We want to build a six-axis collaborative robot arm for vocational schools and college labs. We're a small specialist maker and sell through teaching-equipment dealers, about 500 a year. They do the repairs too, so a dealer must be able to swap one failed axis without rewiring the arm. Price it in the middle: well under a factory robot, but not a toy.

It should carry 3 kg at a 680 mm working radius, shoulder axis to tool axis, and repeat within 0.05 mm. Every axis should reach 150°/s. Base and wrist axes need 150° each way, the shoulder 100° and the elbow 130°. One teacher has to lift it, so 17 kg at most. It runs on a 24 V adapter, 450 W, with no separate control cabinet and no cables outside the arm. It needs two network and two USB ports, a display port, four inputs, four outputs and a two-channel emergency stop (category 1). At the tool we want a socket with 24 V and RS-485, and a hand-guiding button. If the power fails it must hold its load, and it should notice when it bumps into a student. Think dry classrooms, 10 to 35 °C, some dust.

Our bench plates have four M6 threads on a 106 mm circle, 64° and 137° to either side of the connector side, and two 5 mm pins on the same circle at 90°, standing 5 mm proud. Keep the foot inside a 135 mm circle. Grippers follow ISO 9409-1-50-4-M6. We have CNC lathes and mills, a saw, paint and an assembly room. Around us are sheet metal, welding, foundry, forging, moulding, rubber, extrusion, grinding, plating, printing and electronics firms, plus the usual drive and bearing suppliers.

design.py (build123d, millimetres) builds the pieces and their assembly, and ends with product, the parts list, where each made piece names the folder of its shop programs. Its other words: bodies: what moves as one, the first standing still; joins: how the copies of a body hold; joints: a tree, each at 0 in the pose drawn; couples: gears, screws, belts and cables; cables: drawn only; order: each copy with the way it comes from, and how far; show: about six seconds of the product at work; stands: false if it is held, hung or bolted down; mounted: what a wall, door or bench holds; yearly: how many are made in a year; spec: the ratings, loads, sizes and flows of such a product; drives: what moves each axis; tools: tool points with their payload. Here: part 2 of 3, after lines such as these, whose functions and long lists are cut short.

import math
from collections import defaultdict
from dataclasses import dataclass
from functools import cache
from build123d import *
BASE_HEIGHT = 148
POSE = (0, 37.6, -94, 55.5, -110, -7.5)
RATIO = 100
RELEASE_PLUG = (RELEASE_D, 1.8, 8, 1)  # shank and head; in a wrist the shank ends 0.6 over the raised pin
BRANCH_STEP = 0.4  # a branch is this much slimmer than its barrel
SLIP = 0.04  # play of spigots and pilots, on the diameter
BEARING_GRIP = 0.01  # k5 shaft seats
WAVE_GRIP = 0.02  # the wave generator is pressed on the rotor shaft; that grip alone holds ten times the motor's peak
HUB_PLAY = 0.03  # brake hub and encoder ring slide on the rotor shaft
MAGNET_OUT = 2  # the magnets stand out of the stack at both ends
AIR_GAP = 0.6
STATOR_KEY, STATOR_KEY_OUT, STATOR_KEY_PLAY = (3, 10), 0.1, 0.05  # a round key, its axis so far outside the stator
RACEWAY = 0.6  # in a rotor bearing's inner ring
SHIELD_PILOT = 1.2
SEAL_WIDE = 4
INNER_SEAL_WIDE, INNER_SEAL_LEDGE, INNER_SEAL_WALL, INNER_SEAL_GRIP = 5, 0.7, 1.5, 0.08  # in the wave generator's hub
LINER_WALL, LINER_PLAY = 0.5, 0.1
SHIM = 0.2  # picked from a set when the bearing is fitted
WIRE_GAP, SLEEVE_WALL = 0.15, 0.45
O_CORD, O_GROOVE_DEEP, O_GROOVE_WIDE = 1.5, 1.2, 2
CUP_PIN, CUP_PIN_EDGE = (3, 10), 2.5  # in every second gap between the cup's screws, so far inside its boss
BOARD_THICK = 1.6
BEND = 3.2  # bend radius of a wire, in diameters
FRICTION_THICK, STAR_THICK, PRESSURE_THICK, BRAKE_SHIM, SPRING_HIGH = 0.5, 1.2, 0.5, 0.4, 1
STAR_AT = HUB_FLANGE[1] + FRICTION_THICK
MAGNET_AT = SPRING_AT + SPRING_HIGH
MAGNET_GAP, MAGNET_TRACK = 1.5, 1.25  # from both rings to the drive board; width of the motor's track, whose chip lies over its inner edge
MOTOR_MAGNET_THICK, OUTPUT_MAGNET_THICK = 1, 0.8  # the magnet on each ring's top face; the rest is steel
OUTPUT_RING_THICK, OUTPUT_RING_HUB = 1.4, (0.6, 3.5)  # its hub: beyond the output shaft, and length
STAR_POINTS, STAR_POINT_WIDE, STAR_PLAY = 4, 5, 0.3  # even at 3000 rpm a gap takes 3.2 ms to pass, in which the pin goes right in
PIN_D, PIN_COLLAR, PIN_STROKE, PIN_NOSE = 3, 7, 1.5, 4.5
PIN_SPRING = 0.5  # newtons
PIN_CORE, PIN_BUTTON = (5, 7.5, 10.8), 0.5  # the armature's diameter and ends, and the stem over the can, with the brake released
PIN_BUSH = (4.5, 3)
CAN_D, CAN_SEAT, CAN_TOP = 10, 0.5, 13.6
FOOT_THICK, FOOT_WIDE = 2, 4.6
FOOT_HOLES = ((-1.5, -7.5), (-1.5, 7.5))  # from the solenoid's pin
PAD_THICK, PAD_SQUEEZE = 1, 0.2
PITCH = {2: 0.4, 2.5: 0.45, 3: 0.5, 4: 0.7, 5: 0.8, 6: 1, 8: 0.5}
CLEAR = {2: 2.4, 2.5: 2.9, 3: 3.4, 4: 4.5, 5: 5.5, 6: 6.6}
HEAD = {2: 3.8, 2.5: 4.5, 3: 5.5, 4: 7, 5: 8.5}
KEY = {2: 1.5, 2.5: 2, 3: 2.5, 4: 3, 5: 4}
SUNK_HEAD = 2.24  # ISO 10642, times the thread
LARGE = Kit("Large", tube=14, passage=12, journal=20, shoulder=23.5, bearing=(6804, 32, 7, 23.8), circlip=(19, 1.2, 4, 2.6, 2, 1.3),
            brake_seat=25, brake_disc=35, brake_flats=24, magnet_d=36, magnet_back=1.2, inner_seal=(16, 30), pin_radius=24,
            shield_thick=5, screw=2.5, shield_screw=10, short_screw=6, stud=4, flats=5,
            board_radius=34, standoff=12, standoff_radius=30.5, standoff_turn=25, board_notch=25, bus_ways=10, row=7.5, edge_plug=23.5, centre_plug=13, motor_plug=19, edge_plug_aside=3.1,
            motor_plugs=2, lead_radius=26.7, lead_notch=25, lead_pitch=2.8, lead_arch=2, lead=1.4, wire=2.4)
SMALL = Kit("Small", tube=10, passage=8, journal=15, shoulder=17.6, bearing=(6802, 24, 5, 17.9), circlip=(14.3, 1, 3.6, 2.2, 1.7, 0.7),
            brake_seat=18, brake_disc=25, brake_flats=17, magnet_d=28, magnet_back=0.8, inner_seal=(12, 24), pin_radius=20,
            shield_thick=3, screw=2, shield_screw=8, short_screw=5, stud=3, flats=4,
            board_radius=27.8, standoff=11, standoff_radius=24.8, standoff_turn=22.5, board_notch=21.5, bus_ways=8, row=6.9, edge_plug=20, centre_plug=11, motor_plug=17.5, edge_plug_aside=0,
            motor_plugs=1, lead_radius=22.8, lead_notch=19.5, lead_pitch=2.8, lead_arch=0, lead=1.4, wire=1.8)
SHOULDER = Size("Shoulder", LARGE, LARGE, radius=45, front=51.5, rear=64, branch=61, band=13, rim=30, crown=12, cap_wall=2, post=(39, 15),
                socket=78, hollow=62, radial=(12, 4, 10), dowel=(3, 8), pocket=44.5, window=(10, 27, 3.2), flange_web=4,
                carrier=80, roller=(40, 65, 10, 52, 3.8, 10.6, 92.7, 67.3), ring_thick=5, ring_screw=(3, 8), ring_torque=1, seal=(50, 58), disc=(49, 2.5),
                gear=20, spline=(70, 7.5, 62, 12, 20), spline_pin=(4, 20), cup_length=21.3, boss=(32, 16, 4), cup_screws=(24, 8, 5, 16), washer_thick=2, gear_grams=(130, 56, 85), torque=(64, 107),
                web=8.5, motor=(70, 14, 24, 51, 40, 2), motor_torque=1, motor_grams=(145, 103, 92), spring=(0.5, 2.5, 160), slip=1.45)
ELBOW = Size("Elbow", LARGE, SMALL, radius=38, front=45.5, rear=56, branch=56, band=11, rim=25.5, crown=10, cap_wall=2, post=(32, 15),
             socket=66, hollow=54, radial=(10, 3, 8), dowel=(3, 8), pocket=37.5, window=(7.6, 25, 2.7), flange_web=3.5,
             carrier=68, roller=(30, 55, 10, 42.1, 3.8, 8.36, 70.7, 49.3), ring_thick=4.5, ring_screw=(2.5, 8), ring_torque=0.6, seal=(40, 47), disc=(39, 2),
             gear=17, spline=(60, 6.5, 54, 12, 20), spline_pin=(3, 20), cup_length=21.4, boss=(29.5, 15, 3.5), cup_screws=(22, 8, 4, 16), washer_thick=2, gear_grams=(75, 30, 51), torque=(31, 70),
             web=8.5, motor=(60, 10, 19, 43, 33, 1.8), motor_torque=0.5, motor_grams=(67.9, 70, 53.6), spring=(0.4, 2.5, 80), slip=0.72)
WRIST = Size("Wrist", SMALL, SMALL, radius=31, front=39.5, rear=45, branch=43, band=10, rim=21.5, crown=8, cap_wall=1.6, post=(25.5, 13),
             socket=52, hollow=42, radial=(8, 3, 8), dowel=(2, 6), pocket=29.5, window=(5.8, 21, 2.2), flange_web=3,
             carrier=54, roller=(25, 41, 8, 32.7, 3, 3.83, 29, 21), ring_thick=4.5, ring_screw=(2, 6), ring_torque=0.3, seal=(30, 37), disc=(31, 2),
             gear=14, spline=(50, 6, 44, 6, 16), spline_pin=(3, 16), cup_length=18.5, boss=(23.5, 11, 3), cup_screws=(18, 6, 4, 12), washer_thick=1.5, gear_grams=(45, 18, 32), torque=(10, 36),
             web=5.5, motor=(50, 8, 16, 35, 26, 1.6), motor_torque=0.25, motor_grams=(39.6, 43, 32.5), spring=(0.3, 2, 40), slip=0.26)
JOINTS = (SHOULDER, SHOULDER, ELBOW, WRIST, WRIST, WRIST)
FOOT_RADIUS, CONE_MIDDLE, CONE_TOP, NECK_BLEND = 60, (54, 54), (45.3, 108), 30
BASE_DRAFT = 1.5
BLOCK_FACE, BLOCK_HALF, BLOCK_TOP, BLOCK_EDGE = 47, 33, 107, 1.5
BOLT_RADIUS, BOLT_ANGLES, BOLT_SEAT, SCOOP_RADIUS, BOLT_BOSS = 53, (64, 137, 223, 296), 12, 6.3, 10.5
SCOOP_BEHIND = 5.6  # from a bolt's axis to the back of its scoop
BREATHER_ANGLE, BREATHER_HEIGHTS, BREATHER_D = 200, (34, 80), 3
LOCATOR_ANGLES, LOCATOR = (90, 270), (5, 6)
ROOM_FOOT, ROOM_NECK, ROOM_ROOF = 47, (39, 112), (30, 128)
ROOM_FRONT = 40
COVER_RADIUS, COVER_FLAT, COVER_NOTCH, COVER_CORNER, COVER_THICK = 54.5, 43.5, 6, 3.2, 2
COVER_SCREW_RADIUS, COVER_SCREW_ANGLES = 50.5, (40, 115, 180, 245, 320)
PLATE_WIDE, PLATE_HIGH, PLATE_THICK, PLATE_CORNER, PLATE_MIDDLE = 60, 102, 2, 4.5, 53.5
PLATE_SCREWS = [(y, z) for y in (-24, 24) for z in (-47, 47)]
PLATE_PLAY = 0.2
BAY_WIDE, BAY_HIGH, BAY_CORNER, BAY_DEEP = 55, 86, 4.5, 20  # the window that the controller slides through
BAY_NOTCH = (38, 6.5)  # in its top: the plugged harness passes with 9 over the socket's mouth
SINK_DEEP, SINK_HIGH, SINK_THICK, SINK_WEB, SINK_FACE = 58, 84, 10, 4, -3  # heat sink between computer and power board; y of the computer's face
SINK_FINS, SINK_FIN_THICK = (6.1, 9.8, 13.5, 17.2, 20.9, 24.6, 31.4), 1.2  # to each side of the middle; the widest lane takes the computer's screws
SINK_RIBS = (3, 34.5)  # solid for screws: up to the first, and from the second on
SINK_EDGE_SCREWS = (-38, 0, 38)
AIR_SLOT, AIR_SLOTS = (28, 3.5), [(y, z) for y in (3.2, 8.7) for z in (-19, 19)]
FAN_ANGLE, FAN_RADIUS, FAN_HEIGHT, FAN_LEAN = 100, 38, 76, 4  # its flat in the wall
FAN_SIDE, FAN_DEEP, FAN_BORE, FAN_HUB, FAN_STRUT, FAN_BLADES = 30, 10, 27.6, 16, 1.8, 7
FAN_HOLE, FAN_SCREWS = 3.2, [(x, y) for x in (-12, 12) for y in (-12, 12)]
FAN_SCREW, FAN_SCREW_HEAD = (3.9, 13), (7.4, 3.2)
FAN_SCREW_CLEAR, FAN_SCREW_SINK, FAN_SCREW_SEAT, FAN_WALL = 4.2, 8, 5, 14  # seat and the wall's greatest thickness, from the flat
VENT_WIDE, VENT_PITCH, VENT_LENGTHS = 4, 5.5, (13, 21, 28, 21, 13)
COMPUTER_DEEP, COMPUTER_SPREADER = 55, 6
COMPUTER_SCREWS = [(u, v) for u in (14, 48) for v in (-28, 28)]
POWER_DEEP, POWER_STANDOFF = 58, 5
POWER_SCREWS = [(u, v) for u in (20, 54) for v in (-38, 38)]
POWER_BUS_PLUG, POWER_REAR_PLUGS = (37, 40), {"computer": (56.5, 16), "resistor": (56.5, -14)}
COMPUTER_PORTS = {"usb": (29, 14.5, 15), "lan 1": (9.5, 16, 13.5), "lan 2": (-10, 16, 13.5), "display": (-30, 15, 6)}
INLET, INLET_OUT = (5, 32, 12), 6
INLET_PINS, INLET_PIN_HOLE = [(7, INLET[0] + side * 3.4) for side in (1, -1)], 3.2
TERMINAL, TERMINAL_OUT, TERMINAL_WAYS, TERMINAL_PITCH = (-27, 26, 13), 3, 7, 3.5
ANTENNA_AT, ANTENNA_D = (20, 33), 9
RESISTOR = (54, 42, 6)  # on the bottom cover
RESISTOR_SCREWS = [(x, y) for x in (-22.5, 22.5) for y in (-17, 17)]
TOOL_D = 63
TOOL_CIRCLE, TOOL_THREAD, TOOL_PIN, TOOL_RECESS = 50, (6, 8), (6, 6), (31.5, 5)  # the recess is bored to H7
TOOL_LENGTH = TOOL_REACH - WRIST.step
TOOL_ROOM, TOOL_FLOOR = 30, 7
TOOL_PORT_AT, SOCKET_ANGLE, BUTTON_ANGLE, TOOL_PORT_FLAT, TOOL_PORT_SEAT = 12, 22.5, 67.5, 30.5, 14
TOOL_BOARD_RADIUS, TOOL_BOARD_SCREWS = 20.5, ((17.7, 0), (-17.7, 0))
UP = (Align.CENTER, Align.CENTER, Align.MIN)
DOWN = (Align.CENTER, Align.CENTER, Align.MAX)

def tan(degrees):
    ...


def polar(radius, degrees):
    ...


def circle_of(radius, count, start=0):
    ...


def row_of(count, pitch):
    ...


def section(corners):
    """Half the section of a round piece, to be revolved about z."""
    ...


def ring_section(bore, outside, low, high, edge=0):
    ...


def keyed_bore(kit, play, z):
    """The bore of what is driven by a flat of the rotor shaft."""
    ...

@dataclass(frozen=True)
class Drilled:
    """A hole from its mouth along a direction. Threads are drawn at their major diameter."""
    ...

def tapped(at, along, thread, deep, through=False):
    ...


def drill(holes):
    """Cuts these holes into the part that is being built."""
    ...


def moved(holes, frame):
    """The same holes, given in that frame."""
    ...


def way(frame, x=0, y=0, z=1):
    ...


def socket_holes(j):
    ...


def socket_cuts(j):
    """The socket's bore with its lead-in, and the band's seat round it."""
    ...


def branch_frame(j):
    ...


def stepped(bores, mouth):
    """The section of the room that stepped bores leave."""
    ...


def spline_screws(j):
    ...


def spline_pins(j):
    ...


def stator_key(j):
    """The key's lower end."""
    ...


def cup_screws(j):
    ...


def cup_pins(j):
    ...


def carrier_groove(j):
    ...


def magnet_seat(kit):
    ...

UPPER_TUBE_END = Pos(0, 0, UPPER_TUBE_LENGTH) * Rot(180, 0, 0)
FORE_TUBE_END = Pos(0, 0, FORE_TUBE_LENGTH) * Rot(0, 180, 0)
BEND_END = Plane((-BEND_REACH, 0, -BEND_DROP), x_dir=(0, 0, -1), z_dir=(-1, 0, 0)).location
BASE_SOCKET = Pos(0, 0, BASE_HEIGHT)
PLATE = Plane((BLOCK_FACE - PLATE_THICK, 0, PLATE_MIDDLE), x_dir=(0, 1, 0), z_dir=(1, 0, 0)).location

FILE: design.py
FAN = Plane((*polar(FAN_RADIUS, FAN_ANGLE), FAN_HEIGHT), x_dir=(*polar(1, FAN_ANGLE - 90), 0), z_dir=(*polar(-1, FAN_ANGLE), -tan(FAN_LEAN))).location  # y up, z inward


def base_skin(stock=0):
    """Cone, neck and connector block, with the bolts' scoops."""
    neck, seat = SHOULDER.radius - BRANCH_STEP, BASE_HEIGHT - SHOULDER.band
    lean = BLOCK_TOP * tan(BASE_DRAFT)
    with BuildPart() as skin:
        with BuildSketch(Plane.XZ) as half:
            with BuildLine():
                ThreePointArc((FOOT_RADIUS, 0), CONE_MIDDLE, CONE_TOP)
                Polyline(CONE_TOP, (neck, seat), (neck - (SHOULDER.band + stock) * tan(BASE_DRAFT), BASE_HEIGHT + stock), (0, BASE_HEIGHT + stock), (0, 0), (FOOT_RADIUS, 0))
            make_face()
            fillet(half.vertices().filter_by_position(Axis.Y, CONE_TOP[1] - 1, CONE_TOP[1] + 1), NECK_BLEND)
        revolve(axis=Axis.Z)
        with BuildSketch(Plane.YZ) as block:
            Polygon((-BLOCK_HALF - lean, 0), (BLOCK_HALF + lean, 0), (BLOCK_HALF, BLOCK_TOP), (-BLOCK_HALF, BLOCK_TOP), align=None)
            fillet(block.vertices().group_by(Axis.Y)[-1], BLOCK_EDGE)
        extrude(amount=FOOT_RADIUS)
        split(bisect_by=Plane((BLOCK_FACE + stock, 0, BLOCK_TOP), z_dir=(1, 0, tan(BASE_DRAFT) if stock else 0)), keep=Keep.BOTTOM)
        for angle in BOLT_ANGLES:
            with BuildSketch(Plane.XY.offset(BOLT_SEAT)):
                with PolarLocations(BOLT_RADIUS - SCOOP_BEHIND + SCOOP_RADIUS + 10, 1, angle):
                    SlotCenterToCenter(20, 2 * SCOOP_RADIUS)
            extrude(amount=BLOCK_TOP - BOLT_SEAT, taper=-1, mode=Mode.SUBTRACT)
    return skin.part


def base_room(stock=0):
    """The hollow, flattened behind the block and under the fan, less the bosses round the scoops."""
    throat = ROOM_ROOF[0] - (BASE_HEIGHT - ROOM_ROOF[1]) * tan(BASE_DRAFT)
    with BuildPart() as room:
        revolve(section([(0, 0), (ROOM_FOOT, 0), ROOM_NECK, (ROOM_NECK[0] - 0.3, ROOM_ROOF[1] - 8), ROOM_ROOF, (throat, BASE_HEIGHT + stock), (0, BASE_HEIGHT + stock)]), Axis.Z)
        split(bisect_by=Plane((ROOM_FRONT, 0, 0), z_dir=(1, 0, tan(1))), keep=Keep.BOTTOM)
        split(bisect_by=Plane(FAN), keep=Keep.TOP)
        with Locations([polar(BOLT_RADIUS, a) for a in BOLT_ANGLES]):
            Cone(BOLT_BOSS, BOLT_BOSS + BLOCK_TOP * tan(BASE_DRAFT), BLOCK_TOP, align=UP, mode=Mode.SUBTRACT)
    return room.part


def cover_sketch(play=0):
    with BuildSketch() as flat:
        Circle(COVER_RADIUS - play)
        split(bisect_by=Plane.YZ.offset(COVER_FLAT - play), keep=Keep.BOTTOM)
        with Locations([polar(BOLT_RADIUS, a) for a in BOLT_ANGLES + LOCATOR_ANGLES]):
            Circle(COVER_NOTCH + play, mode=Mode.SUBTRACT)
        fillet(flat.vertices().filter_by(lambda v: v.X > -COVER_RADIUS + 4), COVER_CORNER)
    return flat.sketch


def cover_screws():
    return [polar(COVER_SCREW_RADIUS, a) for a in COVER_SCREW_ANGLES]


def bay_sketches():
    """The window for the controller, and the notch in its top."""
    wide, high = BAY_NOTCH
    with BuildSketch() as bay:
        RectangleRounded(BAY_WIDE, BAY_HIGH, BAY_CORNER)
    with BuildSketch() as notch:
        with Locations((0, BAY_HIGH / 2)):
            RectangleRounded(wide, 2 * high, BAY_CORNER)
    return bay.sketch, notch.sketch


def vents():
    """Place across the fan, and length."""
    return list(zip(row_of(len(VENT_LENGTHS), VENT_PITCH), VENT_LENGTHS))


def fan_holes():
    return moved([Drilled((x, y, -FAN_SCREW_SEAT), (0, 0, 1), FAN_SCREW_CLEAR, FAN_SCREW_SEAT + 0.5) for x, y in FAN_SCREWS], FAN)


def base_holes():
    return [*(Drilled((*polar(BOLT_RADIUS, a), 0), (0, 0, 1), CLEAR[6], BOLT_SEAT + 0.5) for a in BOLT_ANGLES),
            *(Drilled((*polar(BOLT_RADIUS, a), 0), (0, 0, 1), *LOCATOR, reamed=True) for a in LOCATOR_ANGLES),
            *(Drilled((*polar(FOOT_RADIUS - z / 10, BREATHER_ANGLE), z), (*polar(-1, BREATHER_ANGLE), 0), BREATHER_D, 14) for z in BREATHER_HEIGHTS),
            *(tapped((x, y, COVER_THICK), (0, 0, 1), 2.5, 7) for x, y in cover_screws()),
            *moved([tapped((y, z, 0), (0, 0, -1), 2.5, 7) for y, z in PLATE_SCREWS], PLATE),
            *moved(socket_holes(SHOULDER), BASE_SOCKET)]


@cache
def make_base():
    with BuildPart() as base:
        add(base_skin())
        add(base_room(), mode=Mode.SUBTRACT)
        add(BASE_SOCKET * socket_cuts(SHOULDER), mode=Mode.SUBTRACT)
        extrude(cover_sketch(), COVER_THICK, mode=Mode.SUBTRACT)
        with BuildSketch(Plane(PLATE)):
            RectangleRounded(PLATE_WIDE + 2 * PLATE_PLAY, PLATE_HIGH + 2 * PLATE_PLAY, PLATE_CORNER + PLATE_PLAY)
        extrude(amount=PLATE_THICK, mode=Mode.SUBTRACT)
        with BuildSketch(Plane(PLATE)):
            add(bay_sketches())
        extrude(amount=-BAY_DEEP, mode=Mode.SUBTRACT)
        with BuildSketch(Plane(FAN).offset(0.5)):
            for x, length in vents():
                with Locations((x, 0)):
                    SlotOverall(length, VENT_WIDE, rotation=90)
        extrude(amount=-FAN_WALL - 0.5, mode=Mode.SUBTRACT)
        with BuildSketch(Plane(FAN).offset(-FAN_SCREW_SEAT)):
            with Locations(FAN_SCREWS):
                Circle(FAN_SCREW_SINK / 2)
        extrude(amount=FAN_SCREW_SEAT - FAN_WALL, mode=Mode.SUBTRACT)
        drill(base_holes() + fan_holes())
    return base.part


def countersunk(places, z, thread, deep):
    return [Drilled((x, y, z), (0, 0, -1), CLEAR[thread], deep + 0.5, countersink=round(SUNK_HEAD * thread, 2)) for x, y in places]


def cover_holes():
    return moved(countersunk([(x, -y) for x, y in cover_screws() + RESISTOR_SCREWS], 0, 2.5, COVER_THICK), Rot(180, 0, 0))


@cache
def make_bottom_cover():
    with BuildPart() as cover:
        extrude(cover_sketch(PLATE_PLAY), COVER_THICK)
        drill(cover_holes())
    return cover.part


def port_plate_sketch():
    computer, power = SINK_FACE - COMPUTER_SPREADER - BOARD_THICK, SINK_FACE + SINK_THICK + POWER_STANDOFF + BOARD_THICK
    with BuildSketch() as flat:
        RectangleRounded(PLATE_WIDE, PLATE_HIGH, PLATE_CORNER)
        for face, side, ports in ((computer, -1, COMPUTER_PORTS.values()), (power, 1, (INLET, TERMINAL))):
            for height, length, wide in ports:
                with Locations((face + side * wide / 2, height)):
                    RectangleRounded(wide + 0.8, length + 0.8, 0.5, mode=Mode.SUBTRACT)
        with Locations(ANTENNA_AT):
            Circle(ANTENNA_D / 2, mode=Mode.SUBTRACT)
        with Locations(AIR_SLOTS):
            SlotOverall(*AIR_SLOT, rotation=90, mode=Mode.SUBTRACT)
    return flat.sketch


def sink_screws():
    return [(SINK_FACE + SINK_THICK / 2, v) for v in SINK_EDGE_SCREWS]


def port_plate_holes():
    return countersunk(PLATE_SCREWS + sink_screws(), PLATE_THICK, 2.5, PLATE_THICK)


@cache
def make_port_plate():
    with BuildPart() as plate:
        extrude(port_plate_sketch(), PLATE_THICK)
        drill(port_plate_holes())
    return plate.part


def heat_sink_profile():
    """The extrusion's section, as (y, z): a web with fins, and solid ribs in the middle and at both edges."""
    walls = [SINK_RIBS[0], *(fin + side * SINK_FIN_THICK / 2 for fin in SINK_FINS for side in (-1, 1)), SINK_RIBS[1]]
    half = [corner for begins, ends in zip(walls[::2], walls[1::2]) for corner in ((begins, SINK_THICK), (begins, SINK_WEB), (ends, SINK_WEB), (ends, SINK_THICK))]
    half += [(SINK_HIGH / 2, SINK_THICK), (SINK_HIGH / 2, 0)]
    return [*reversed(half), *((-y, z) for y, z in half)]


def heat_sink_holes():
    return [*(Drilled((u, v, 0), (0, 0, 1), CLEAR[2.5], SINK_WEB + 0.5) for u, v in COMPUTER_SCREWS),
            *(tapped((u, v, SINK_THICK), (0, 0, -1), 2.5, SINK_THICK, through=True) for u, v in POWER_SCREWS),
            *(tapped((0, v, SINK_THICK / 2), (1, 0, 0), 2.5, 7) for v in SINK_EDGE_SCREWS)]


@cache
def make_heat_sink():
    """Carries the computer, in heat-conducting paste, on its flat face. The power board stands over the fins and closes their air way."""
    with BuildPart() as sink:
        with BuildSketch(Plane.YZ):
            Polygon(*heat_sink_profile(), align=None)
        extrude(amount=SINK_DEEP)
        drill(heat_sink_holes())
    return sink.part


def power_board_sketch():
    with BuildSketch() as flat:
        with Locations((POWER_DEEP / 2 + 0.25, 0)):
            RectangleRounded(POWER_DEEP - 0.5, SINK_HIGH, 2)
    return flat.sketch


@cache
def make_power_board():
    with BuildPart() as board:
        extrude(power_board_sketch(), BOARD_THICK)
        with Locations(POWER_SCREWS):
            Cylinder(1.35, BOARD_THICK, align=UP, mode=Mode.SUBTRACT)
        with Locations(INLET_PINS):
            Cylinder(INLET_PIN_HOLE / 2, BOARD_THICK, align=UP, mode=Mode.SUBTRACT)
    return board.part


# ---------------------------------------------------------------- tool end, in its socket's frame

TOOL_BOARD = Pos(0, 0, -WRIST.band)


def tool_outline():
    r, socket, room, recess = TOOL_D / 2, WRIST.socket / 2, TOOL_ROOM / 2, TOOL_RECESS[0] / 2
    face = -TOOL_LENGTH
    return [(0, face + TOOL_RECESS[1]), (recess, face + TOOL_RECESS[1]), (recess, face, 0.5), (r, face, 0.8), (r, -WRIST.band, 0.3), (WRIST.seat, -WRIST.band), (WRIST.seat, 0),
            (socket, 0, 0.4), (socket, -WRIST.band), (room, -WRIST.band, 0.3), (room, face + TOOL_FLOOR), (0, face + TOOL_FLOOR)]


def tool_port(angle):
    """The flat that the socket or the button seats on; z points outward."""
    return Rot(0, 0, angle) * Pos(TOOL_PORT_FLAT, 0, TOOL_PORT_AT - TOOL_LENGTH) * Rot(0, 90, 0)


def tool_holes():
    return [*(tapped((x, y, -TOOL_LENGTH), (0, 0, 1), *TOOL_THREAD) for x, y in circle_of(TOOL_CIRCLE / 2, 4, 45)),
            Drilled((TOOL_CIRCLE / 2, 0, -TOOL_LENGTH), (0, 0, 1), TOOL_PIN[0], TOOL_PIN[1] + 0.8, reamed=True),
            *(hole for a in (SOCKET_ANGLE, BUTTON_ANGLE) for hole in moved([tapped((0, 0, 0), (0, 0, -1), 8, TOOL_PORT_FLAT - TOOL_ROOM / 2, through=True)], tool_port(a))),
            *(tapped((x, y, -WRIST.band), (0, 0, -1), 2, 5.5) for x, y in TOOL_BOARD_SCREWS), *socket_holes(WRIST)]


@cache
def make_tool_flange():
    with BuildPart() as flange:
        revolve(section(tool_outline()), Axis.Z)
        with Locations(tool_port(SOCKET_ANGLE), tool_port(BUTTON_ANGLE)):
            Cylinder(TOOL_PORT_SEAT / 2, 2, align=UP, mode=Mode.SUBTRACT)
        drill(tool_holes())
    return flange.part


def tool_board_sketch():
    with BuildSketch() as flat:
        Circle(TOOL_BOARD_RADIUS)
    return flat.sketch


@cache
def make_tool_board():
    with BuildPart() as board:
        extrude(tool_board_sketch(), BOARD_THICK)
        with Locations(TOOL_BOARD_SCREWS):
            Cylinder(1.1, BOARD_THICK, align=UP, mode=Mode.SUBTRACT)
    return board.part


# ---------------------------------------------------------------- bought: gear, motor, bearings and seals


@cache
def make_circular_spline(j):
    with BuildPart() as ring:
        revolve(ring_section(1.002 * j.pitch_d, j.spline[0], j.z_spline, j.z_web, 0.4), Axis.Z)  # the fine teeth are drawn as smooth faces
        with Locations(spline_screws(j)):
            Hole(1.75)
        with Locations(spline_pins(j)):
            Hole(j.spline_pin[0] / 2)
    return ring.part


@cache
def make_flexspline(j):
    r, t = 0.4965 * j.pitch_d, 0.012 * j.pitch_d
    boss, bore, floor = j.boss[0] / 2, j.boss[1] / 2, j.z_cup + 1
    with BuildPart() as cup:
        revolve(section([(bore, j.z_cup, 0.3), (boss, j.z_cup), (boss, floor), (r - t / 2, floor, 3.5 * t), (r - t / 2, j.z_spline - t), (r, j.z_spline), (r, j.z_web),
                         (r - 1.5 * t, j.z_web), (r - 1.5 * t, floor + t, 3 * t), (boss, floor + t), (boss, j.z_cup + j.boss[2]), (bore, j.z_cup + j.boss[2])]), Axis.Z)
        with Locations(cup_screws(j)):
            Hole(CLEAR[j.cup_screws[2]] / 2)
        with Locations(cup_pins(j)):
            Hole(CUP_PIN[0] / 2)
    return cup.part


@cache
def make_wave_generator(j):
    """Cam, thin ball bearing and a hub for the inner seal; the ellipse, a few tenths, isn't drawn"""
    ball, track, top = 0.07 * j.pitch_d, 0.41 * j.pitch_d, j.z_web - 0.3
    seat, mouth = (j.kit.inner_seal[1] - INNER_SEAL_GRIP) / 2, j.z_inner_seal - INNER_SEAL_WIDE
    with BuildPart() as plug:
        revolve(section([(0, j.z_spline), (0.475 * j.pitch_d, j.z_spline, 0.3), (0.475 * j.pitch_d, top, 0.3), (j.kit.shoulder / 2, top), (j.kit.shoulder / 2, j.z_front_bearing), (0, j.z_front_bearing)]), Axis.Z)
        revolve(ring_section(2 * track - 0.8 * ball, 2 * track + 0.8 * ball, top - j.spline[1] / 2, top), Axis.Z, mode=Mode.SUBTRACT)
        with Locations([(x, y, top - j.spline[1] / 2 + 0.2) for x, y in circle_of(track, 23)]):
            Sphere(ball / 2)
        revolve(section([(seat, mouth, 0.3), (seat + INNER_SEAL_WALL, mouth, 0.3), (seat + INNER_SEAL_WALL, j.z_spline), (seat - INNER_SEAL_LEDGE, j.z_spline),
                         (seat - INNER_SEAL_LEDGE, j.z_inner_seal), (seat, j.z_inner_seal)]), Axis.Z)
        extrude(keyed_bore(j.kit, -WAVE_GRIP, j.z_spline), j.z_front_bearing - j.z_spline, mode=Mode.SUBTRACT)
        bore = (j.kit.journal + BEARING_GRIP - WAVE_GRIP) / 2  # the flat ends below the hub
        revolve(stepped([(bore, j.z_web, 0.3)], j.z_front_bearing), Axis.Z, mode=Mode.SUBTRACT)
    return plug.part


@cache
def make_stator(j):
    outside, stack, _, bore, _, _ = j.motor
    with BuildPart() as stator:
        revolve(ring_section(bore, outside, j.z_stack, j.z_stack + stack), Axis.Z)
        with Locations((0, 0, j.z_stack)):
            with PolarLocations(bore / 2, 18):
                Box(2.4, 1.2, stack, align=UP, mode=Mode.SUBTRACT)  # slot mouths
            with Locations(stator_key(j)[:2]):
                Cylinder((STATOR_KEY[0] + STATOR_KEY_PLAY) / 2, stack, align=UP, mode=Mode.SUBTRACT)
    return stator.part


@cache
def make_windings(j):
    outside, stack, length, bore, _, rim = j.motor
    tall, outer, inner = (length - stack) / 2, outside / 2 - rim, bore / 2 + 1.3
    with BuildPart() as windings:
        for root, end in ((j.z_stack, j.z_stack - tall), (j.z_stack + stack, j.z_coil_top)):
            revolve(section([(inner, root), (outer, root), (outer, end, 0.8), (inner, end, 0.8)]), Axis.Z)
            with Locations((0, 0, end)):
                with PolarLocations((outer + inner) / 2, 18):
                    Box(outer - inner + 2, 0.9, 1.5 * tall, mode=Mode.SUBTRACT)  # between the coils
    return windings.part

@cache
def make_rotor(j):
    _, stack, _, gap, bore, _ = j.motor
    outer = gap / 2 - AIR_GAP
    with BuildPart() as rotor:
        revolve(ring_section(bore, 2 * outer, j.z_stack - MAGNET_OUT, j.z_stack + stack + MAGNET_OUT, 0.3), Axis.Z)
        with Locations((0, 0, j.z_stack + stack / 2)):
            with PolarLocations(outer, 20):
                Box(outer - bore / 2, 0.5, stack + 2 * MAGNET_OUT, mode=Mode.SUBTRACT)  # between the magnets
    return rotor.part


@cache
def make_roller_outer_ring(j):
    _, outside, wide, pitch, roller, *_ = j.roller
    r, h = pitch / 2 + 0.25, 0.707 * roller
    with BuildPart() as ring:
        revolve(section([(r, 0), (outside / 2, 0, 0.5), (outside / 2, wide, 0.5), (r, wide), (r, wide / 2 + h), (r + h, wide / 2), (r, wide / 2 - h)]), Axis.Z)
    return ring.part


@cache
def make_roller_inner_ring(j):
    """The row of crossed rollers is drawn as one ridge"""
    bore, _, wide, pitch, roller, *_ = j.roller
    p, h = pitch / 2, 0.707 * roller
    with BuildPart() as ring:
        revolve(section([(bore / 2, 0, 0.5), (p - 0.25, 0), (p - 0.25, wide / 2 - h), (p, wide / 2 - h), (p + h, wide / 2), (p, wide / 2 + h), (p - 0.25, wide / 2 + h), (p - 0.25, wide), (bore / 2, wide, 0.5)]), Axis.Z)
    return ring.part


def raceway(r, wide, deep):
    """The corners of a V round the middle of a ball bearing, from that radius inward."""
    return [(r, wide / 2 - deep), (r - deep, wide / 2), (r, wide / 2 + deep)]


@cache
def make_ball_outer_ring(kit):
    """The row of balls is drawn as one ridge"""
    _, outside, wide, between = kit.bearing
    r = between / 2 + 0.2
    with BuildPart() as ring:
        revolve(section([(r, 0), (outside / 2, 0, 0.3), (outside / 2, wide, 0.3), (r, wide), *raceway(r, wide, RACEWAY + 0.1)[::-1]]), Axis.Z)
    return ring.part


@cache
def make_ball_inner_ring(kit):
    _, _, wide, between = kit.bearing
    with BuildPart() as ring:
        revolve(section([(kit.journal / 2, 0, 0.3), (between / 2, 0), *raceway(between / 2, wide, RACEWAY), (between / 2, wide), (kit.journal / 2, wide, 0.3)]), Axis.Z)
    return ring.part


@cache
def make_lip_seal(shaft, outside, wide):
    """Its open side, +z, faces the grease."""
    r, rim = shaft / 2, outside / 2
    with BuildPart() as seal:
        revolve(section([(r + 1, 0), (rim, 0, 0.3), (rim, wide, 0.3), (rim - 1, wide), (rim - 1, 1.2), (r + 1.6, 1.2), (r + 0.9, wide - 0.4), (r + 0.4, wide - 0.4), (r - 0.15, wide - 1), (r + 0.8, 1)]), Axis.Z)
    return seal.part


def o_ring_bore(j):
    """The stock size under the groove's root; the ring is stretched 1%."""
    return math.floor(2 * carrier_groove(j)[0])


@cache
def make_o_ring(j):
    with BuildPart() as ring:
        Torus((o_ring_bore(j) + O_CORD) / 2, O_CORD / 2)
    return ring.part


@cache
def make_cable_liner(j):
    """Its collar is caught between the output flange and the output shaft."""
    r, collar, end = j.kit.passage / 2, j.boss[1] / 2 - 0.2, j.z_deck + j.kit.magnet_top
    with BuildPart() as liner:
        revolve(section([(r - LINER_WALL, j.z_collar, 0.3), (collar, j.z_collar), (collar, j.z_collar + LINER_WALL), (r, j.z_collar + LINER_WALL), (r, end), (r - LINER_WALL, end)]), Axis.Z)
    return liner.part


@cache
def make_flange_liner(j):
    """Lines the output flange, collar to collar with the shaft's liner."""
    r, collar, end = j.kit.passage / 2, j.boss[1] / 2 - 0.2, j.z_mouth - j.flange_web - 0.5
    with BuildPart() as liner:
        revolve(section([(r, end), (r + LINER_WALL, end), (r + LINER_WALL, j.z_collar - LINER_WALL), (collar, j.z_collar - LINER_WALL), (collar, j.z_collar), (r, j.z_collar)]), Axis.Z)
    return liner.part


def roller_shim(j):
    """Bore and outside. It sets the inner ring 0.01 proud of the flange's end, so that the output shaft's disc clamps both."""
    return j.roller[0], j.seal[0]


def rotor_shim(kit):
    """Bore and outside. Picked to suit the measured housing and shield, it lies behind the rear bearing's outer ring and leaves the rotor up to 0.05 of end float."""
    return kit.bearing[1] - 4, kit.bearing[1]


def brake_shim(kit):
    """Bore and outside. Picked until a torque gauge on the star reads the brake's slip torque; a step changes that by 3 to 5%."""
    return kit.brake_seat, kit.brake_disc


@cache
def make_shim(bore, outside, thick=SHIM):
    with BuildPart() as shim:
        revolve(ring_section(bore + 0.1, outside - 0.1, 0, thick), Axis.Z)
    return shim.part


def window_way(j):
    """The corners (x, z) of the harness's way from the pocket through the window to the drive board's edge."""
    wire, low = j.kit.wire, j.z_window - j.window[0] / 2
    run, rise = j.pocket + wire + 0.3, j.kit.edge_plug + BEND * wire + 0.5 + (6 if j is SHOULDER else 0)
    return [(run, 0), (run, low + 0.6), (rise, low + j.window[0] + 0.6), (rise, j.z_plug)]


@cache
def make_harness_sleeve(j):
    """Shrunk on the arriving harness section, and drawn in behind its plug as the branch is coupled. It guards the wires at the edges of window and shield;
    wedged in the double bend, it takes the pull off the plug."""
    (run, _), first, second, (rise, _) = window_way(j)
    start, wide, thick = first[1] - 7, j.kit.row + 0.1, j.kit.wire + 0.1
    with BuildPart() as sleeve:
        with BuildLine(Plane.XZ) as way:
            FilletPolyline((run, start), first, second, (rise, j.z_plug - BEND * j.kit.wire - 0.2), radius=BEND * j.kit.wire)
        with BuildSketch(Plane.XY.offset(start)):
            with Locations((run, 0)):
                SlotOverall(wide + 2 * SLEEVE_WALL, thick + 2 * SLEEVE_WALL, rotation=90)
                SlotOverall(wide, thick, rotation=90, mode=Mode.SUBTRACT)
        sweep(path=way.line)
    return sleeve.part


@cache
def make_lead_sleeve(kit):
    """Shrunk on the motor's leads. It fills their slot in the shield and keeps them off the brake star."""
    with BuildPart() as sleeve:
        with BuildSketch():
            SlotCenterToCenter(kit.lead_row, kit.lead_slot - 0.1)
            SlotCenterToCenter(kit.lead_row, kit.lead + 0.1, mode=Mode.SUBTRACT)
        extrude(amount=kit.shield_thick + SHIELD_PILOT + STAR_AT + STAR_THICK)
    return sleeve.part


@cache
def make_circlip(kit):
    groove, thick, lug, back, hole, _ = kit.circlip
    inner, across = groove / 2, 2 * hole
    with BuildPart() as clip:
        with BuildSketch():
            with Locations((0, 0.2 * back)):
                Circle(inner + 0.8 * back)
            with Locations((-across, -0.6 * inner), (across, -0.6 * inner)):
                Rectangle(2 * hole, inner + lug, align=(Align.CENTER, Align.MAX))
            Circle(inner + lug, mode=Mode.INTERSECT)
            Circle(inner, mode=Mode.SUBTRACT)
            Rectangle(2 * hole, inner + 2 * lug, align=(Align.CENTER, Align.MAX), mode=Mode.SUBTRACT)
            down = math.sqrt((inner + lug - hole) ** 2 - across**2)
            with Locations((-across, -down), (across, -down)):
                Circle(hole / 2, mode=Mode.SUBTRACT)  # for the pliers
        extrude(amount=thick)
    return clip.part


# ---------------------------------------------------------------- bought: brake and encoders


@cache
def make_wave_spring(j):
    """Three waves, at the working height and drawn a little into both seats"""
    kit, thick, into = j.kit, j.spring[0], 0.12
    wave = (SPRING_HIGH - thick) / 2 + into
    rims = [Edge.make_spline([(*polar(r, a), wave - into + wave * math.cos(math.radians(3 * a))) for a in range(0, 360, 10)], periodic=True) for r in (kit.brake_seat / 2 + 0.2, kit.brake_disc / 2 - 0.8)]
    with BuildPart() as spring:
        extrude(Face.make_surface_from_curves(*rims), amount=thick, dir=(0, 0, 1))
    return spring.part


@cache
def make_motor_magnet(kit):
    """Keyed and bonded on the rotor shaft; the brake's spring presses its steel back against the circlip."""
    outside, track = kit.magnet_d / 2, kit.magnet_d / 2 - MAGNET_TRACK
    with BuildPart() as ring:
        revolve(section([(0, MAGNET_AT), (outside, MAGNET_AT), (outside, kit.magnet_top), (track, kit.magnet_top), (track, kit.clip_at), (0, kit.clip_at)]), Axis.Z)
        extrude(keyed_bore(kit, HUB_PLAY, MAGNET_AT), kit.magnet_back, mode=Mode.SUBTRACT)
    return ring.part


@cache
def make_output_magnet(kit):
    bore, hub, outside, under = magnet_seat(kit) / 2, kit.tube / 2 + OUTPUT_RING_HUB[0], kit.tube / 2 + 4.5, kit.magnet_top - OUTPUT_RING_THICK
    with BuildPart() as ring:
        revolve(section([(bore, kit.tube_step), (hub, kit.tube_step), (hub, under), (outside, under), (outside, kit.magnet_top), (bore, kit.magnet_top)]), Axis.Z)
    return ring.part


@cache
def make_solenoid():
    """Its can stands in a seat in the shield, and the star's points run through a window in its skirt."""
    guide, room, core, stop = PIN_D / 2 + 0.02, PIN_COLLAR / 2 + 0.2, PIN_CORE[0] / 2 + 0.05, STAR_AT + STAR_THICK
    with BuildPart() as solenoid:
        with BuildSketch():
            with Locations((FOOT_HOLES[0][0], 0)):
                SlotCenterToCenter(2 * FOOT_HOLES[1][1], FOOT_WIDE, rotation=90)
            with Locations(FOOT_HOLES):
                Circle(CLEAR[2] / 2, mode=Mode.SUBTRACT)
        extrude(amount=FOOT_THICK)
        revolve(section([(0, -CAN_SEAT), (CAN_D / 2, -CAN_SEAT, 0.1), (CAN_D / 2, CAN_TOP), (0, CAN_TOP)]), Axis.Z)
        revolve(section([(0, -CAN_SEAT), (room, -CAN_SEAT), (room, stop), (guide, stop), (guide, PIN_CORE[1]), (core, PIN_CORE[1]), (core, PIN_CORE[2] + PIN_STROKE),
                         (guide, PIN_CORE[2] + PIN_STROKE), (guide, CAN_TOP), (0, CAN_TOP)]), Axis.Z, mode=Mode.SUBTRACT)
        with Locations((PIN_D / 2 - STAR_PLAY, 0, STAR_AT + STAR_THICK / 2)):
            Box(CAN_D, CAN_D, STAR_THICK + 1, align=(Align.MIN, Align.CENTER, Align.CENTER), mode=Mode.SUBTRACT)
    return solenoid.part


@cache
def make_brake_pin():
    """Guided in the can above the star and in a bush below it. Drawn pushed down, as with the power on or under a rod on its stem;
    the solenoid's own spring lifts the collar between the star's points."""
    r, collar, core, low, top = PIN_D / 2, PIN_COLLAR / 2, PIN_CORE[0] / 2, STAR_AT - PIN_STROKE, CAN_TOP + PIN_BUTTON
    with BuildPart() as pin:
        revolve(section([(0, -PIN_NOSE), (r, -PIN_NOSE, 0.3), (r, low), (collar, low), (collar, low + STAR_THICK), (r, low + STAR_THICK),
                         (r, PIN_CORE[1]), (core, PIN_CORE[1]), (core, PIN_CORE[2]), (r, PIN_CORE[2]), (r, top, 0.3), (0, top)]), Axis.Z)
    return pin.part


@cache
def make_pin_bush():
    with BuildPart() as bush:
        revolve(ring_section(PIN_D + SLIP, PIN_BUSH[0], 0, PIN_BUSH[1], 0.15), Axis.Z)
    return bush.part


@cache
def make_release_plug():
    """Closes the hole over the brake pin and is pulled out by its head. Drawn as fitted, without its oversize"""
    shank, length, head, high = RELEASE_PLUG
    with BuildPart() as plug:
        revolve(section([(0, -length), (shank / 2, -length, 0.3), (shank / 2, 0), (head / 2, 0), (head / 2, high, 0.4), (0, high)]), Axis.Z)
    return plug.part


# ---------------------------------------------------------------- bought: electrics


@cache
def make_computer():
    """x86 board of 84 x 55 on its heat spreader, with its sockets along the front edge."""
    face = -COMPUTER_SPREADER - BOARD_THICK
    with BuildPart() as computer:
        with Locations((COMPUTER_DEEP / 2 + 0.5, 0, 0)):
            Box(COMPUTER_DEEP - 2, SINK_HIGH - 4, COMPUTER_SPREADER, align=DOWN)
        with Locations((COMPUTER_DEEP / 2 + 0.5, 0, face)):
            Box(COMPUTER_DEEP, SINK_HIGH, BOARD_THICK, align=UP)
        with Locations((36, -12, face)):
            Box(22, 42, 3.5, align=DOWN)  # solid-state disk
        with Locations((COMPUTER_DEEP - 2.5, POWER_REAR_PLUGS["computer"][1], face)):
            Box(6, 12, 4, align=DOWN)  # supply and serial socket
        for name, (height, length, wide) in COMPUTER_PORTS.items():
            with Locations((-PLATE_THICK, height, face)):
                Box(20, length, wide, align=(Align.MIN, Align.CENTER, Align.MAX))
            with BuildSketch(Plane((-PLATE_THICK, height, face - wide / 2), x_dir=(0, 1, 0), z_dir=(1, 0, 0))):
                if name == "usb":
                    with Locations((0, -3.9), (0, 3.9)):
                        Rectangle(12.5, 5.1)
                        with Locations((0, 0.9)):
                            Rectangle(11, 1.8, mode=Mode.SUBTRACT)
                elif name == "display":
                    Trapezoid(14, 4.5, 70)
                else:
                    Rectangle(11.8, 7)
                    with Locations((0, -4.2)):
                        Rectangle(5, 3)
            extrude(amount=9, mode=Mode.SUBTRACT)
        with Locations(COMPUTER_SCREWS):
            Cylinder(1.25, 5, align=DOWN, mode=Mode.SUBTRACT)
    return computer.part


@cache
def make_power_inlet():
    """Right-angle D-shell with two power contacts."""
    height, length, wide = INLET
    front = -PLATE_THICK - INLET_OUT
    with BuildPart() as inlet:
        with Locations((front, height, BOARD_THICK)):
            Box(12 - front, length, wide, align=(Align.MIN, Align.CENTER, Align.MIN))
        fillet(inlet.edges().filter_by(Axis.X), 1.5)
        with BuildSketch(Plane((front, height, BOARD_THICK + wide / 2), x_dir=(0, 1, 0), z_dir=(1, 0, 0))) as mouth:
            Trapezoid(19, 8.4, 80)
            fillet(mouth.vertices(), 2)
            with Locations((-3.4, 0), (3.4, 0)):
                Circle(1.8, mode=Mode.SUBTRACT)
            with Locations((-12.5, 0), (12.5, 0)):
                Circle(1.4)
        extrude(amount=6, mode=Mode.SUBTRACT)
        with Locations([(x, y, BOARD_THICK) for x, y in INLET_PINS]):
            Cylinder(INLET_PIN_HOLE / 2 - 0.15, BOARD_THICK + 1, align=DOWN)
    return inlet.part


@cache
def make_terminal_strip():
    """Two rows: four inputs, four outputs, 24 V, 0 V, and both channels of the emergency stop."""
    height, length, wide = TERMINAL
    front = -PLATE_THICK - TERMINAL_OUT
    with BuildPart() as strip:
        with Locations((front, height, BOARD_THICK)):
            Box(12 - front, length, wide, align=(Align.MIN, Align.CENTER, Align.MIN))
        with BuildSketch(Plane((front, height, BOARD_THICK + wide / 2), x_dir=(0, 1, 0), z_dir=(1, 0, 0))):
            with GridLocations(TERMINAL_PITCH, 4, TERMINAL_WAYS, 2):
                Circle(1.2)
            with GridLocations(TERMINAL_PITCH, 9.6, TERMINAL_WAYS, 2):
                Rectangle(2.2, 1.4)
        extrude(amount=5, mode=Mode.SUBTRACT)
    return strip.part


@cache
def make_antenna():
    with BuildPart() as antenna:
        revolve(section([(0, -4), (ANTENNA_D / 2 - 0.05, -4), (ANTENNA_D / 2 - 0.05, PLATE_THICK), (6, PLATE_THICK), (6, PLATE_THICK + 1.5, 0.8), (0, PLATE_THICK + 1.5)]), Axis.Z)
    return antenna.part


@cache
def make_braking_resistor():
    with BuildPart() as resistor:
        Box(*RESISTOR, align=UP)
        fillet(resistor.edges().filter_by(Axis.Z), 2)
        with Locations(RESISTOR_SCREWS):
            Hole(1.25)
    return resistor.part


@cache
def make_fan_frame():
    """It blows toward -z, past the three struts that hold its motor."""
    with BuildPart() as frame:
        with BuildSketch():
            RectangleRounded(FAN_SIDE, FAN_SIDE, 2.5)
            Circle(FAN_BORE / 2, mode=Mode.SUBTRACT)
            with Locations(FAN_SCREWS):
                Circle(FAN_HOLE / 2, mode=Mode.SUBTRACT)
        extrude(amount=FAN_DEEP)
        with BuildSketch():
            Circle(FAN_HUB / 2)
            with PolarLocations(FAN_BORE / 4 + 0.5, 3, 270):
                Rectangle(FAN_BORE / 2, FAN_STRUT)
        extrude(amount=FAN_STRUT)
        Cylinder(1, FAN_DEEP - 2, align=UP)  # the spindle
    return frame.part


@cache
def make_fan_rotor():
    """The blades are drawn flat"""
    low, high, tip = FAN_STRUT + 0.4, FAN_DEEP - 0.5, FAN_BORE / 2 - 1
    with BuildPart() as rotor:
        revolve(section([(1.03, low), (FAN_HUB / 2, low), (FAN_HUB / 2, high, 0.6), (0, high), (0, FAN_DEEP - 2), (1.03, FAN_DEEP - 2)]), Axis.Z)
        with Locations((0, 0, (low + high) / 2)):
            with PolarLocations(tip - 3, FAN_BLADES):
                Box(6, 7, 0.7, rotation=(45, 0, 0))
    return rotor.part


@cache
def make_tool_socket():
    with BuildPart() as socket:
        revolve(section([(0, -10), (4, -10, 0.3), (4, 0), (6.5, 0), (6.5, 3, 0.4), (5.5, 3), (5.5, 4), (6.5, 4), (6.5, 8.5, 0.6), (4, 8.5), (4, 3), (2.8, 3), (2.8, 7.5), (0, 7.5)]), Axis.Z)
        with Locations([(x, y, 7.5) for x, y in circle_of(1.8, 6)]):
            Cylinder(0.4, 4, align=DOWN, mode=Mode.SUBTRACT)
    return socket.part


@cache
def make_guide_button():
    with BuildPart() as button:
        revolve(section([(0, -12), (4, -12, 0.3), (4, 0), (6, 0), (6, 2, 0.6), (4.4, 2), (4.4, 1.4), (4.1, 1.4), (4.1, 2.6, 0.4), (0, 2.6)]), Axis.Z)
    return button.part


# ---------------------------------------------------------------- bought: fasteners


@cache
def make_cap_screw(thread, length):
    with BuildPart() as screw:
        revolve(section([(0, -length), (thread / 2, -length, 0.1 * thread), (thread / 2, 0), (HEAD[thread] / 2, 0), (HEAD[thread] / 2, thread, 0.08 * thread), (0, thread)]), Axis.Z)
        with BuildSketch(Plane.XY.offset(thread)):
            RegularPolygon(KEY[thread] / 2, 6, major_radius=False)
        extrude(amount=-0.55 * thread, mode=Mode.SUBTRACT)
    return screw.part


@cache
def make_countersunk_screw(thread, length):
    head = SUNK_HEAD * thread / 2
    with BuildPart() as screw:
        revolve(section([(0, -length), (thread / 2, -length, 0.1 * thread), (thread / 2, thread / 2 - head), (head, 0), (0, 0)]), Axis.Z)
        with BuildSketch():
            RegularPolygon((KEY[thread] - 0.5) / 2, 6, major_radius=False)
        extrude(amount=-0.44 * thread, mode=Mode.SUBTRACT)
    return screw.part


@cache
def make_dowel(d, length):
    with BuildPart() as dowel:
        revolve(section([(0, 0), (d / 2, 0, 0.1 * d), (d / 2, length, 0.1 * d), (0, length)]), Axis.Z)
    return dowel.part


@cache
def make_spring_pin(d, length):
    """ISO 8752, as driven in; its slot faces along the load."""
    wall = 0.2 * d
    with BuildPart() as pin:
        revolve(section([(d / 2 - wall, 0), ((d - wall) / 2, 0), (d / 2, wall), (d / 2, length - wall), ((d - wall) / 2, length), (d / 2 - wall, length)]), Axis.Z)
        Box(0.12 * d, d, length, align=(Align.CENTER, Align.MAX, Align.MIN), mode=Mode.SUBTRACT)
    return pin.part


@cache
def make_tapping_screw(d, length):
    head, high = FAN_SCREW_HEAD
    with BuildPart() as screw:
        revolve(section([(0, -length), (0.1 * d, -length), (d / 2, 0.8 * d - length), (d / 2, 0), (head / 2, 0), (head / 2, high, 1.3), (0, high)]), Axis.Z)
        with Locations((0, 0, high)):
            for turn in (0, 90):
                Box(d, 0.8, high / 2, rotation=(0, 0, turn), align=DOWN, mode=Mode.SUBTRACT)
    return screw.part


@cache
def make_standoff(kit, length):
    with BuildPart() as standoff:
        with BuildSketch():
            RegularPolygon(kit.flats / 2, 6, major_radius=False)
        extrude(amount=length)
        Cylinder(kit.screw / 2, kit.stud, align=DOWN)
        with Locations((0, 0, length)):
            Cylinder(kit.screw / 2, standoff_thread(kit, length), align=DOWN, mode=Mode.SUBTRACT)
    return standoff.part


def standoff_thread(kit, length):
    return min(2.5 * kit.screw, length - 0.6)


# ---------------------------------------------------------------- where the joints stand


def chain():
    """For each joint the frame of its housing and that of its output, and the frames of the links between them."""
    turn = lambda degrees: Rot(0, 0, degrees)
    housed = lambda socket, j: socket * branch_frame(j).inverse()
    out1 = BASE_SOCKET * Pos(0, 0, SHOULDER.step)
    j1 = out1 * turn(90 + POSE[0])
    out2 = j1 * branch_frame(SHOULDER) * Pos(0, 0, SHOULDER.step)
    j2 = out2 * turn(180 + POSE[1])
    upper = j2 * branch_frame(SHOULDER)
    j3 = housed(upper * UPPER_TUBE_END, ELBOW)
    out3 = j3 * turn(POSE[2])
    bend = out3 * Pos(0, 0, ELBOW.z_mouth)
    fore = bend * BEND_END
    j4 = housed(fore * FORE_TUBE_END, WRIST)
    out4 = j4 * turn(180 - POSE[3])
    j5 = housed(out4 * Pos(0, 0, WRIST.z_mouth), WRIST)
    out5 = j5 * turn(180 + POSE[4])
    j6 = housed(out5 * Pos(0, 0, WRIST.z_mouth), WRIST)
    out6 = j6 * turn(180 + POSE[5])
    return (j1, j2, j3, j4, j5, j6), (out1, out2, out3, out4, out5, out6), upper, bend, fore, out6 * Pos(0, 0, WRIST.z_mouth)


HOUSINGS, OUTPUTS, UPPER, BEND_FRAME, FORE, TOOL = chain()
LINKS = ("base", "shoulder", "upper arm", "forearm", "wrist 1", "wrist 2", "tool")
HOUSING_LINKS = (LINKS[1], LINKS[2], LINKS[2], LINKS[3], LINKS[4], LINKS[5])
OUTPUT_LINKS = (LINKS[0], LINKS[1], LINKS[3], LINKS[4], LINKS[5], LINKS[6])
AXIS_SIGNS = (1, 1, 1, -1, 1, 1)
ORIGIN = Location()
LAST = len(JOINTS) - 1


def outlet_frame(n):
    """A joint's frame, turned so that y points to the plug that the harness in its shaft ends at: on the last joint, the tool's fused outlet."""
    return HOUSINGS[n] * Rot(0, 0, 90 if n == LAST else 0)


# ---------------------------------------------------------------- the list of pieces

WHITE, BLUE = "white paint", "#1668d8 plastic"
PIECES, PLACES, BODIES = {}, defaultdict(list), defaultdict(list)
JOINS, MOTIONS, COUPLES, DRIVES, CABLES = [], [], [], [], []


def made(name, material, finish):
    PIECES[name] = {"folder": name.lower().replace(" ", "_"), "material": material, "finish": finish}


def bought(name, sold_as, material=None, finish=None, grams=None, **more):
    PIECES[name] = {key: value for key, value in {"bought": sold_as, "material": material, "finish": finish, "grams": grams, **more}.items() if value}


def thread(male, d, start, end):
    return {"male": male, "d": d, "pitch": PITCH[d], "from": start, "to": end}


def list_standoff(name, kit, length):
    bought(name, f"male-female hexagon standoff M{kit.screw} x {length} + {kit.stud}, {kit.flats} across flats, brass", "brass", "brass", round(0.007 * kit.flats**2 * length, 1),
           threads=[thread(True, kit.screw, (0, 0, 0), (0, 0, -kit.stud)), thread(False, kit.screw, (0, 0, length), (0, 0, length - standoff_thread(kit, length)))])


for j in (SHOULDER, ELBOW, WRIST):
    made(f"{j.name} housing", "aluminium A356", WHITE)
    made(f"{j.name} cap", "PC-ABS", BLUE)
    made(f"{j.name} band", "silicone", "#1668d8 rubber")
    made(f"{j.name} bearing carrier", *(("aluminium 7075-T6", "aluminium") if j is WRIST else ("steel C45", "blackened steel")))
    made(f"{j.name} bearing ring", "steel C45" if j is WRIST else "alloy steel 42CrMo4", "blackened steel")  # 42CrMo4 as sold, quenched and tempered
    made(f"{j.name} output flange", "alloy steel 42CrMo4", "blackened steel")
    made(f"{j.name} output shaft", "alloy steel 42CrMo4", "blackened steel")
    made(f"{j.name} cup washer", "alloy steel 42CrMo4", "blackened steel")
    made(f"{j.name} rotor shaft", "alloy steel 42CrMo4", "blackened steel")
    made(f"{j.name} motor shield", "aluminium 7075-T6", "aluminium")
    made(f"{j.name} stator ring", "aluminium 6061-T6", "aluminium")
    gear = f"strain wave reducer, high-torque cup component set {j.gear}, {RATIO} to 1, for {j.torque[0]} N m of average load, with pin holes, its wave generator made to order for a press fit on a hollow shaft"
    for part, material, finish, grams in zip(("circular spline", "flexspline", "wave generator"), ("cast iron", "alloy steel", "bearing steel"), ("grey steel", "bright steel", "bright steel"), j.gear_grams):
        bought(f"{j.name} {part}", gear, material, finish, grams)
    motor = f"frameless torque motor {j.motor[0]} x {j.motor[1]}, bore {j.motor[4]}, {j.motor_torque} N m, wound for 24 V and 3000 rpm"
    for part, material, finish, grams in zip(("stator", "windings", "rotor"), ("laminated silicon steel", "copper, potted", "steel ring with neodymium magnets"), ("steel", "copper", "nickel"), j.motor_grams):
        bought(f"{j.name} {part}", motor, material, finish, grams)
    for part, grams in zip(("outer", "inner"), j.roller[6:]):
        bought(f"{j.name} roller bearing {part} ring", "crossed roller bearing {} x {} x {}, split outer ring, {} kN".format(*j.roller[:3], j.roller[5]), "bearing steel", "ground steel", grams)
    bought(f"{j.name} lip seal", f"rotary shaft seal {j.seal[0]} x {j.seal[1]} x {SEAL_WIDE}, type G, nbr", "rubber", "black rubber", j.seal[0] / 10)
    bought(f"{j.name} O-ring", f"ORING {o_ring_bore(j)}x{O_CORD}")
    bought(f"{j.name} cable liner", f"PTFE tube {j.kit.passage} x {j.kit.passage - 2 * LINER_WALL:g}, flanged at one end, as a bush for the harness", "PTFE", "white plastic", round(j.kit.passage * (j.z_deck - j.z_collar) / 270, 1))
    bought(f"{j.name} flange liner", f"PTFE tube {j.kit.passage + 2 * LINER_WALL:g} x {j.kit.passage}, flanged at one end, as a bush for the harness", "PTFE", "white plastic", round(j.kit.passage / 14, 1))
    bought(f"{j.name} harness sleeve", "heat-shrink sleeve, polyolefin, cut to length, as a bush for the harness", "polyolefin", "black plastic", 0.3, flexible=True)
    bought(f"{j.name} bearing shim", "precision shim ring {} x {} x {}, from a set in steps of 0.01".format(*roller_shim(j), SHIM), "steel", "bright steel", round(j.roller[0] ** 2 / 1500, 1))
    bought(f"{j.name} wave spring", "wave spring washer for {} mm shaft, strip {}, free height {}, {} N at {} mm".format(j.kit.brake_seat, *j.spring, SPRING_HIGH), "spring steel", "bright steel",
           round(j.spring[0] * j.kit.brake_disc**2 / 450, 1), flexible=True)
    list_standoff(f"{j.name} cap post", j.kit, j.post[1])

for kit in (LARGE, SMALL):
    made(f"{kit.name} brake hub", "alloy steel 42CrMo4", "blackened steel")
    made(f"{kit.name} brake star", "stainless steel 420", "stainless steel")
    made(f"{kit.name} pressure washer", "stainless spring steel 301", "stainless steel")
    made(f"{kit.name} friction washer", "phenolic laminate", "brown plastic")
    made(f"{kit.name} seal sleeve", "alloy steel 42CrMo4", "ground steel")
    made(f"{kit.name} board grommet", "silicone", "black rubber")
    for part in ("outer", "inner"):
        bought(f"{kit.name} ball bearing {part} ring", f"BEARING {kit.bearing[0]}")  # sealed on both sides
    bought(f"{kit.name} circlip", f"shaft circlip DIN 471 {kit.journal} x {kit.circlip[1]}, groove {kit.circlip[0]} x {kit.circlip[1] + 0.1:.1f}", "spring steel", "blackened spring steel", kit.circlip[5], flexible=True)
    bought(f"{kit.name} rotor shim", "precision shim ring {} x {} x {}, from a set in steps of 0.05".format(*rotor_shim(kit), SHIM), "steel", "bright steel", round(kit.bearing[1] / 110, 2))
    bought(f"{kit.name} brake shim", "precision shim ring {} x {} x {}, from a set of 0.05 to 0.8 in steps of 0.05".format(*brake_shim(kit), BRAKE_SHIM), "steel", "bright steel", round(kit.brake_disc**2 / 840, 1))
    bought(f"{kit.name} lead sleeve", "heat-shrink sleeve, polyolefin, cut to length, as a bush for the phase wires", "polyolefin", "black plastic", 0.1, flexible=True)
    bought(f"{kit.name} motor encoder ring", f"magnetic encoder ring {kit.magnet_d} on steel hub, bore {kit.journal} with a flat, ten poles through its face, neodymium N42SH {MAGNET_TRACK} x {MOTOR_MAGNET_THICK}",
           "steel", "black", round(kit.magnet_d / 3.5))
    bought(f"{kit.name} output encoder ring", f"magnetic encoder ring {kit.tube + 9} on steel hub, bore {magnet_seat(kit)}, two poles through its face, neodymium N42SH {OUTPUT_MAGNET_THICK} thick",
           "steel", "black", round(kit.tube / 3))
    bought(f"{kit.name} inner seal", "rotary shaft seal {} x {} x {}, type A, nbr".format(*kit.inner_seal, INNER_SEAL_WIDE), "rubber", "black rubber", kit.inner_seal[1] / 8)
    list_standoff(f"{kit.name} board standoff", kit, kit.standoff)

DRIVE_BOARDS = {SHOULDER: "Large drive board", ELBOW: "Elbow drive board", WRIST: "Small drive board"}
for name in DRIVE_BOARDS.values():
    made(name, "FR4", "green")

SOLENOID = f"tubular push solenoid 6 V 1.5 W, pulled in on 24 V for 50 ms, {CAN_D} across with flange, stroke {PIN_STROKE}, {PIN_SPRING} N spring return, its hardened plunger turned to order"
bought("Brake solenoid", SOLENOID, "zinc steel", "zinc steel", 6)
bought("Brake pin", SOLENOID, "hardened steel", "steel", 1.7)
bought("Brake pin bush", "wrapped composite bush {} x {} x {}".format(PIN_D, *PIN_BUSH), "steel, lined with bronze and PTFE", "bronze", 0.2)
bought("Release plug", "silicone plug for a {} mm hole, shank {} long, head {} x {}, red".format(*RELEASE_PLUG), "silicone", "#d02020 rubber", 0.1)
made("Heat bridge", "aluminium 6063-T6", "aluminium")
bought("Thermal pad", f"thermal gap pad {PAD_THICK} mm, 6 W/m K, insulating, self-adhesive, cut to size", "silicone", "grey rubber", 0.6)
made("Base", "aluminium A356", WHITE)
made("Bottom cover", "aluminium 5052-H32", "aluminium")
made("Port plate", "aluminium 5052-H32", WHITE)
made("Heat sink", "aluminium 6063-T6", "aluminium")
made("Power board", "FR4", "green")
made("Upper arm tube", "aluminium 6061-T6", WHITE)
made("Elbow bend", "aluminium A356", WHITE)
made("Forearm tube", "aluminium 6061-T6", WHITE)
made("Tool flange", "aluminium 6061-T6", "nickel")
made("Tool board", "FR4", "green")
bought("Computer", "x86 single-board computer 84 x 55, 4 GB, Wi-Fi, 2 LAN, 2 USB, HDMI, 12 V 12 W, with heat spreader", "aluminium", "grey steel", 150,
       threads=[thread(False, 2.5, (u, v, 0), (u, v, -5)) for u, v in COMPUTER_SCREWS])
bought("Power inlet", "power socket D-sub 2W2, right angle, 24 V 30 A", "PBT", "black plastic", 12)
bought("Terminal strip", f"spring terminal strip 2 x {TERMINAL_WAYS} ways, {TERMINAL_PITCH} mm, right angle, 8 A", "PA6", "green plastic", 9)
bought("Antenna", "Wi-Fi button antenna 2.4 GHz, self-adhesive", "ABS", "white plastic", 2)
bought("Braking resistor", "flat braking resistor 1.5 ohm 50 W, 500 W for 1 s, aluminium case, with thermal switch that opens at 90 C", "aluminium", "aluminium", 40,
       threads=[thread(False, 2.5, (u, v, 0), (u, v, RESISTOR[2])) for u, v in RESISTOR_SCREWS])
for part, material, finish, grams in (("frame", "PBT-GF30", "black plastic", 5.2), ("rotor", "PBT-GF30, on a ring magnet", "dark grey plastic", 3.6)):
    bought(f"Fan {part}", f"axial fan {FAN_SIDE} x {FAN_SIDE} x {FAN_DEEP}, 12 V 0.8 W, 7 m3/h", material, finish, grams)
bought("Fan screw", "TAPPING {}x{}".format(*FAN_SCREW))
bought("Tool socket", "circular panel socket M8, 6 poles, 24 V 1.5 A", "brass", "nickel", 9, threads=[thread(True, 8, (0, 0, 0), (0, 0, -10))])
bought("Guide button", "lit panel push button 8 mm, momentary, 24 V", "stainless steel", "#f6e6ea plastic", 5, threads=[thread(True, 8, (0, 0, 0), (0, 0, -12))])
list_standoff("Power board standoff", LARGE, POWER_STANDOFF)


# ---------------------------------------------------------------- putting it together


def fit(name, body, *places):
    """Adds copies of a piece to a body, and gives their names."""
    first = len(PLACES[name])
    PLACES[name] += places
    copies = [f"{name}-{first + k + 1}" for k in range(len(places))]
    BODIES[body] += copies
    return copies


def screws(kind, d, length, body, places):
    name = f"{kind} screw M{d}x{length}"
    bought(name, f"{'ISO4762' if kind == 'Cap' else 'ISO10642'} M{d}x{length}")
    return fit(name, body, *places)


def plain_dowel(d, length, body, place):
    bought(f"Dowel {d}x{length}", f"ISO2338 {d}x{length}")
    return fit(f"Dowel {d}x{length}", body, place)


def spring_pins(d, length, body, frame, spots, z):
    name = f"Spring pin {d}x{length}"
    bought(name, f"slotted spring pin ISO 8752 {d} x {length}, heavy duty", "spring steel", "oiled spring steel", round(0.0036 * d**2 * length, 2))
    return fit(name, body, *(frame * Pos(x, y, z) * Rot(0, 0, math.degrees(math.atan2(y, x))) for x, y in spots))


def at(frame, spots, z):
    return [frame * Pos(x, y, z) for x, y, *_ in spots]


def put(copies, frame=None, side=1, travel=100):
    """One step of the order: these copies come in along that frame's z."""
    return {"put": copies, "from": tuple(way(frame, 0, 0, side)), "travel": travel} if frame else {"put": copies}


def join(a, b, how):
    JOINS.append([a[0], b[0], how])


def group(name, steps):
    return {"group": name, "steps": steps}


def dowelled(name, piece, body, spigots, relief=0):
    """A dowel is pressed into each spigot (size, frame) while the piece lies bare on the anvil, so that no bearing takes the force."""
    steps = [put(piece)]
    for j, frame in spigots:
        dowel = plain_dowel(*j.dowel, body, frame * Pos(j.dowel_radius, 0, relief - j.band - j.dowel[1] / 2))
        join(dowel, piece, "press")  # m6 in a reamed hole, both drawn at their nominal size
        steps.append(put(dowel, frame, -1, 20))
    return group(name, steps)
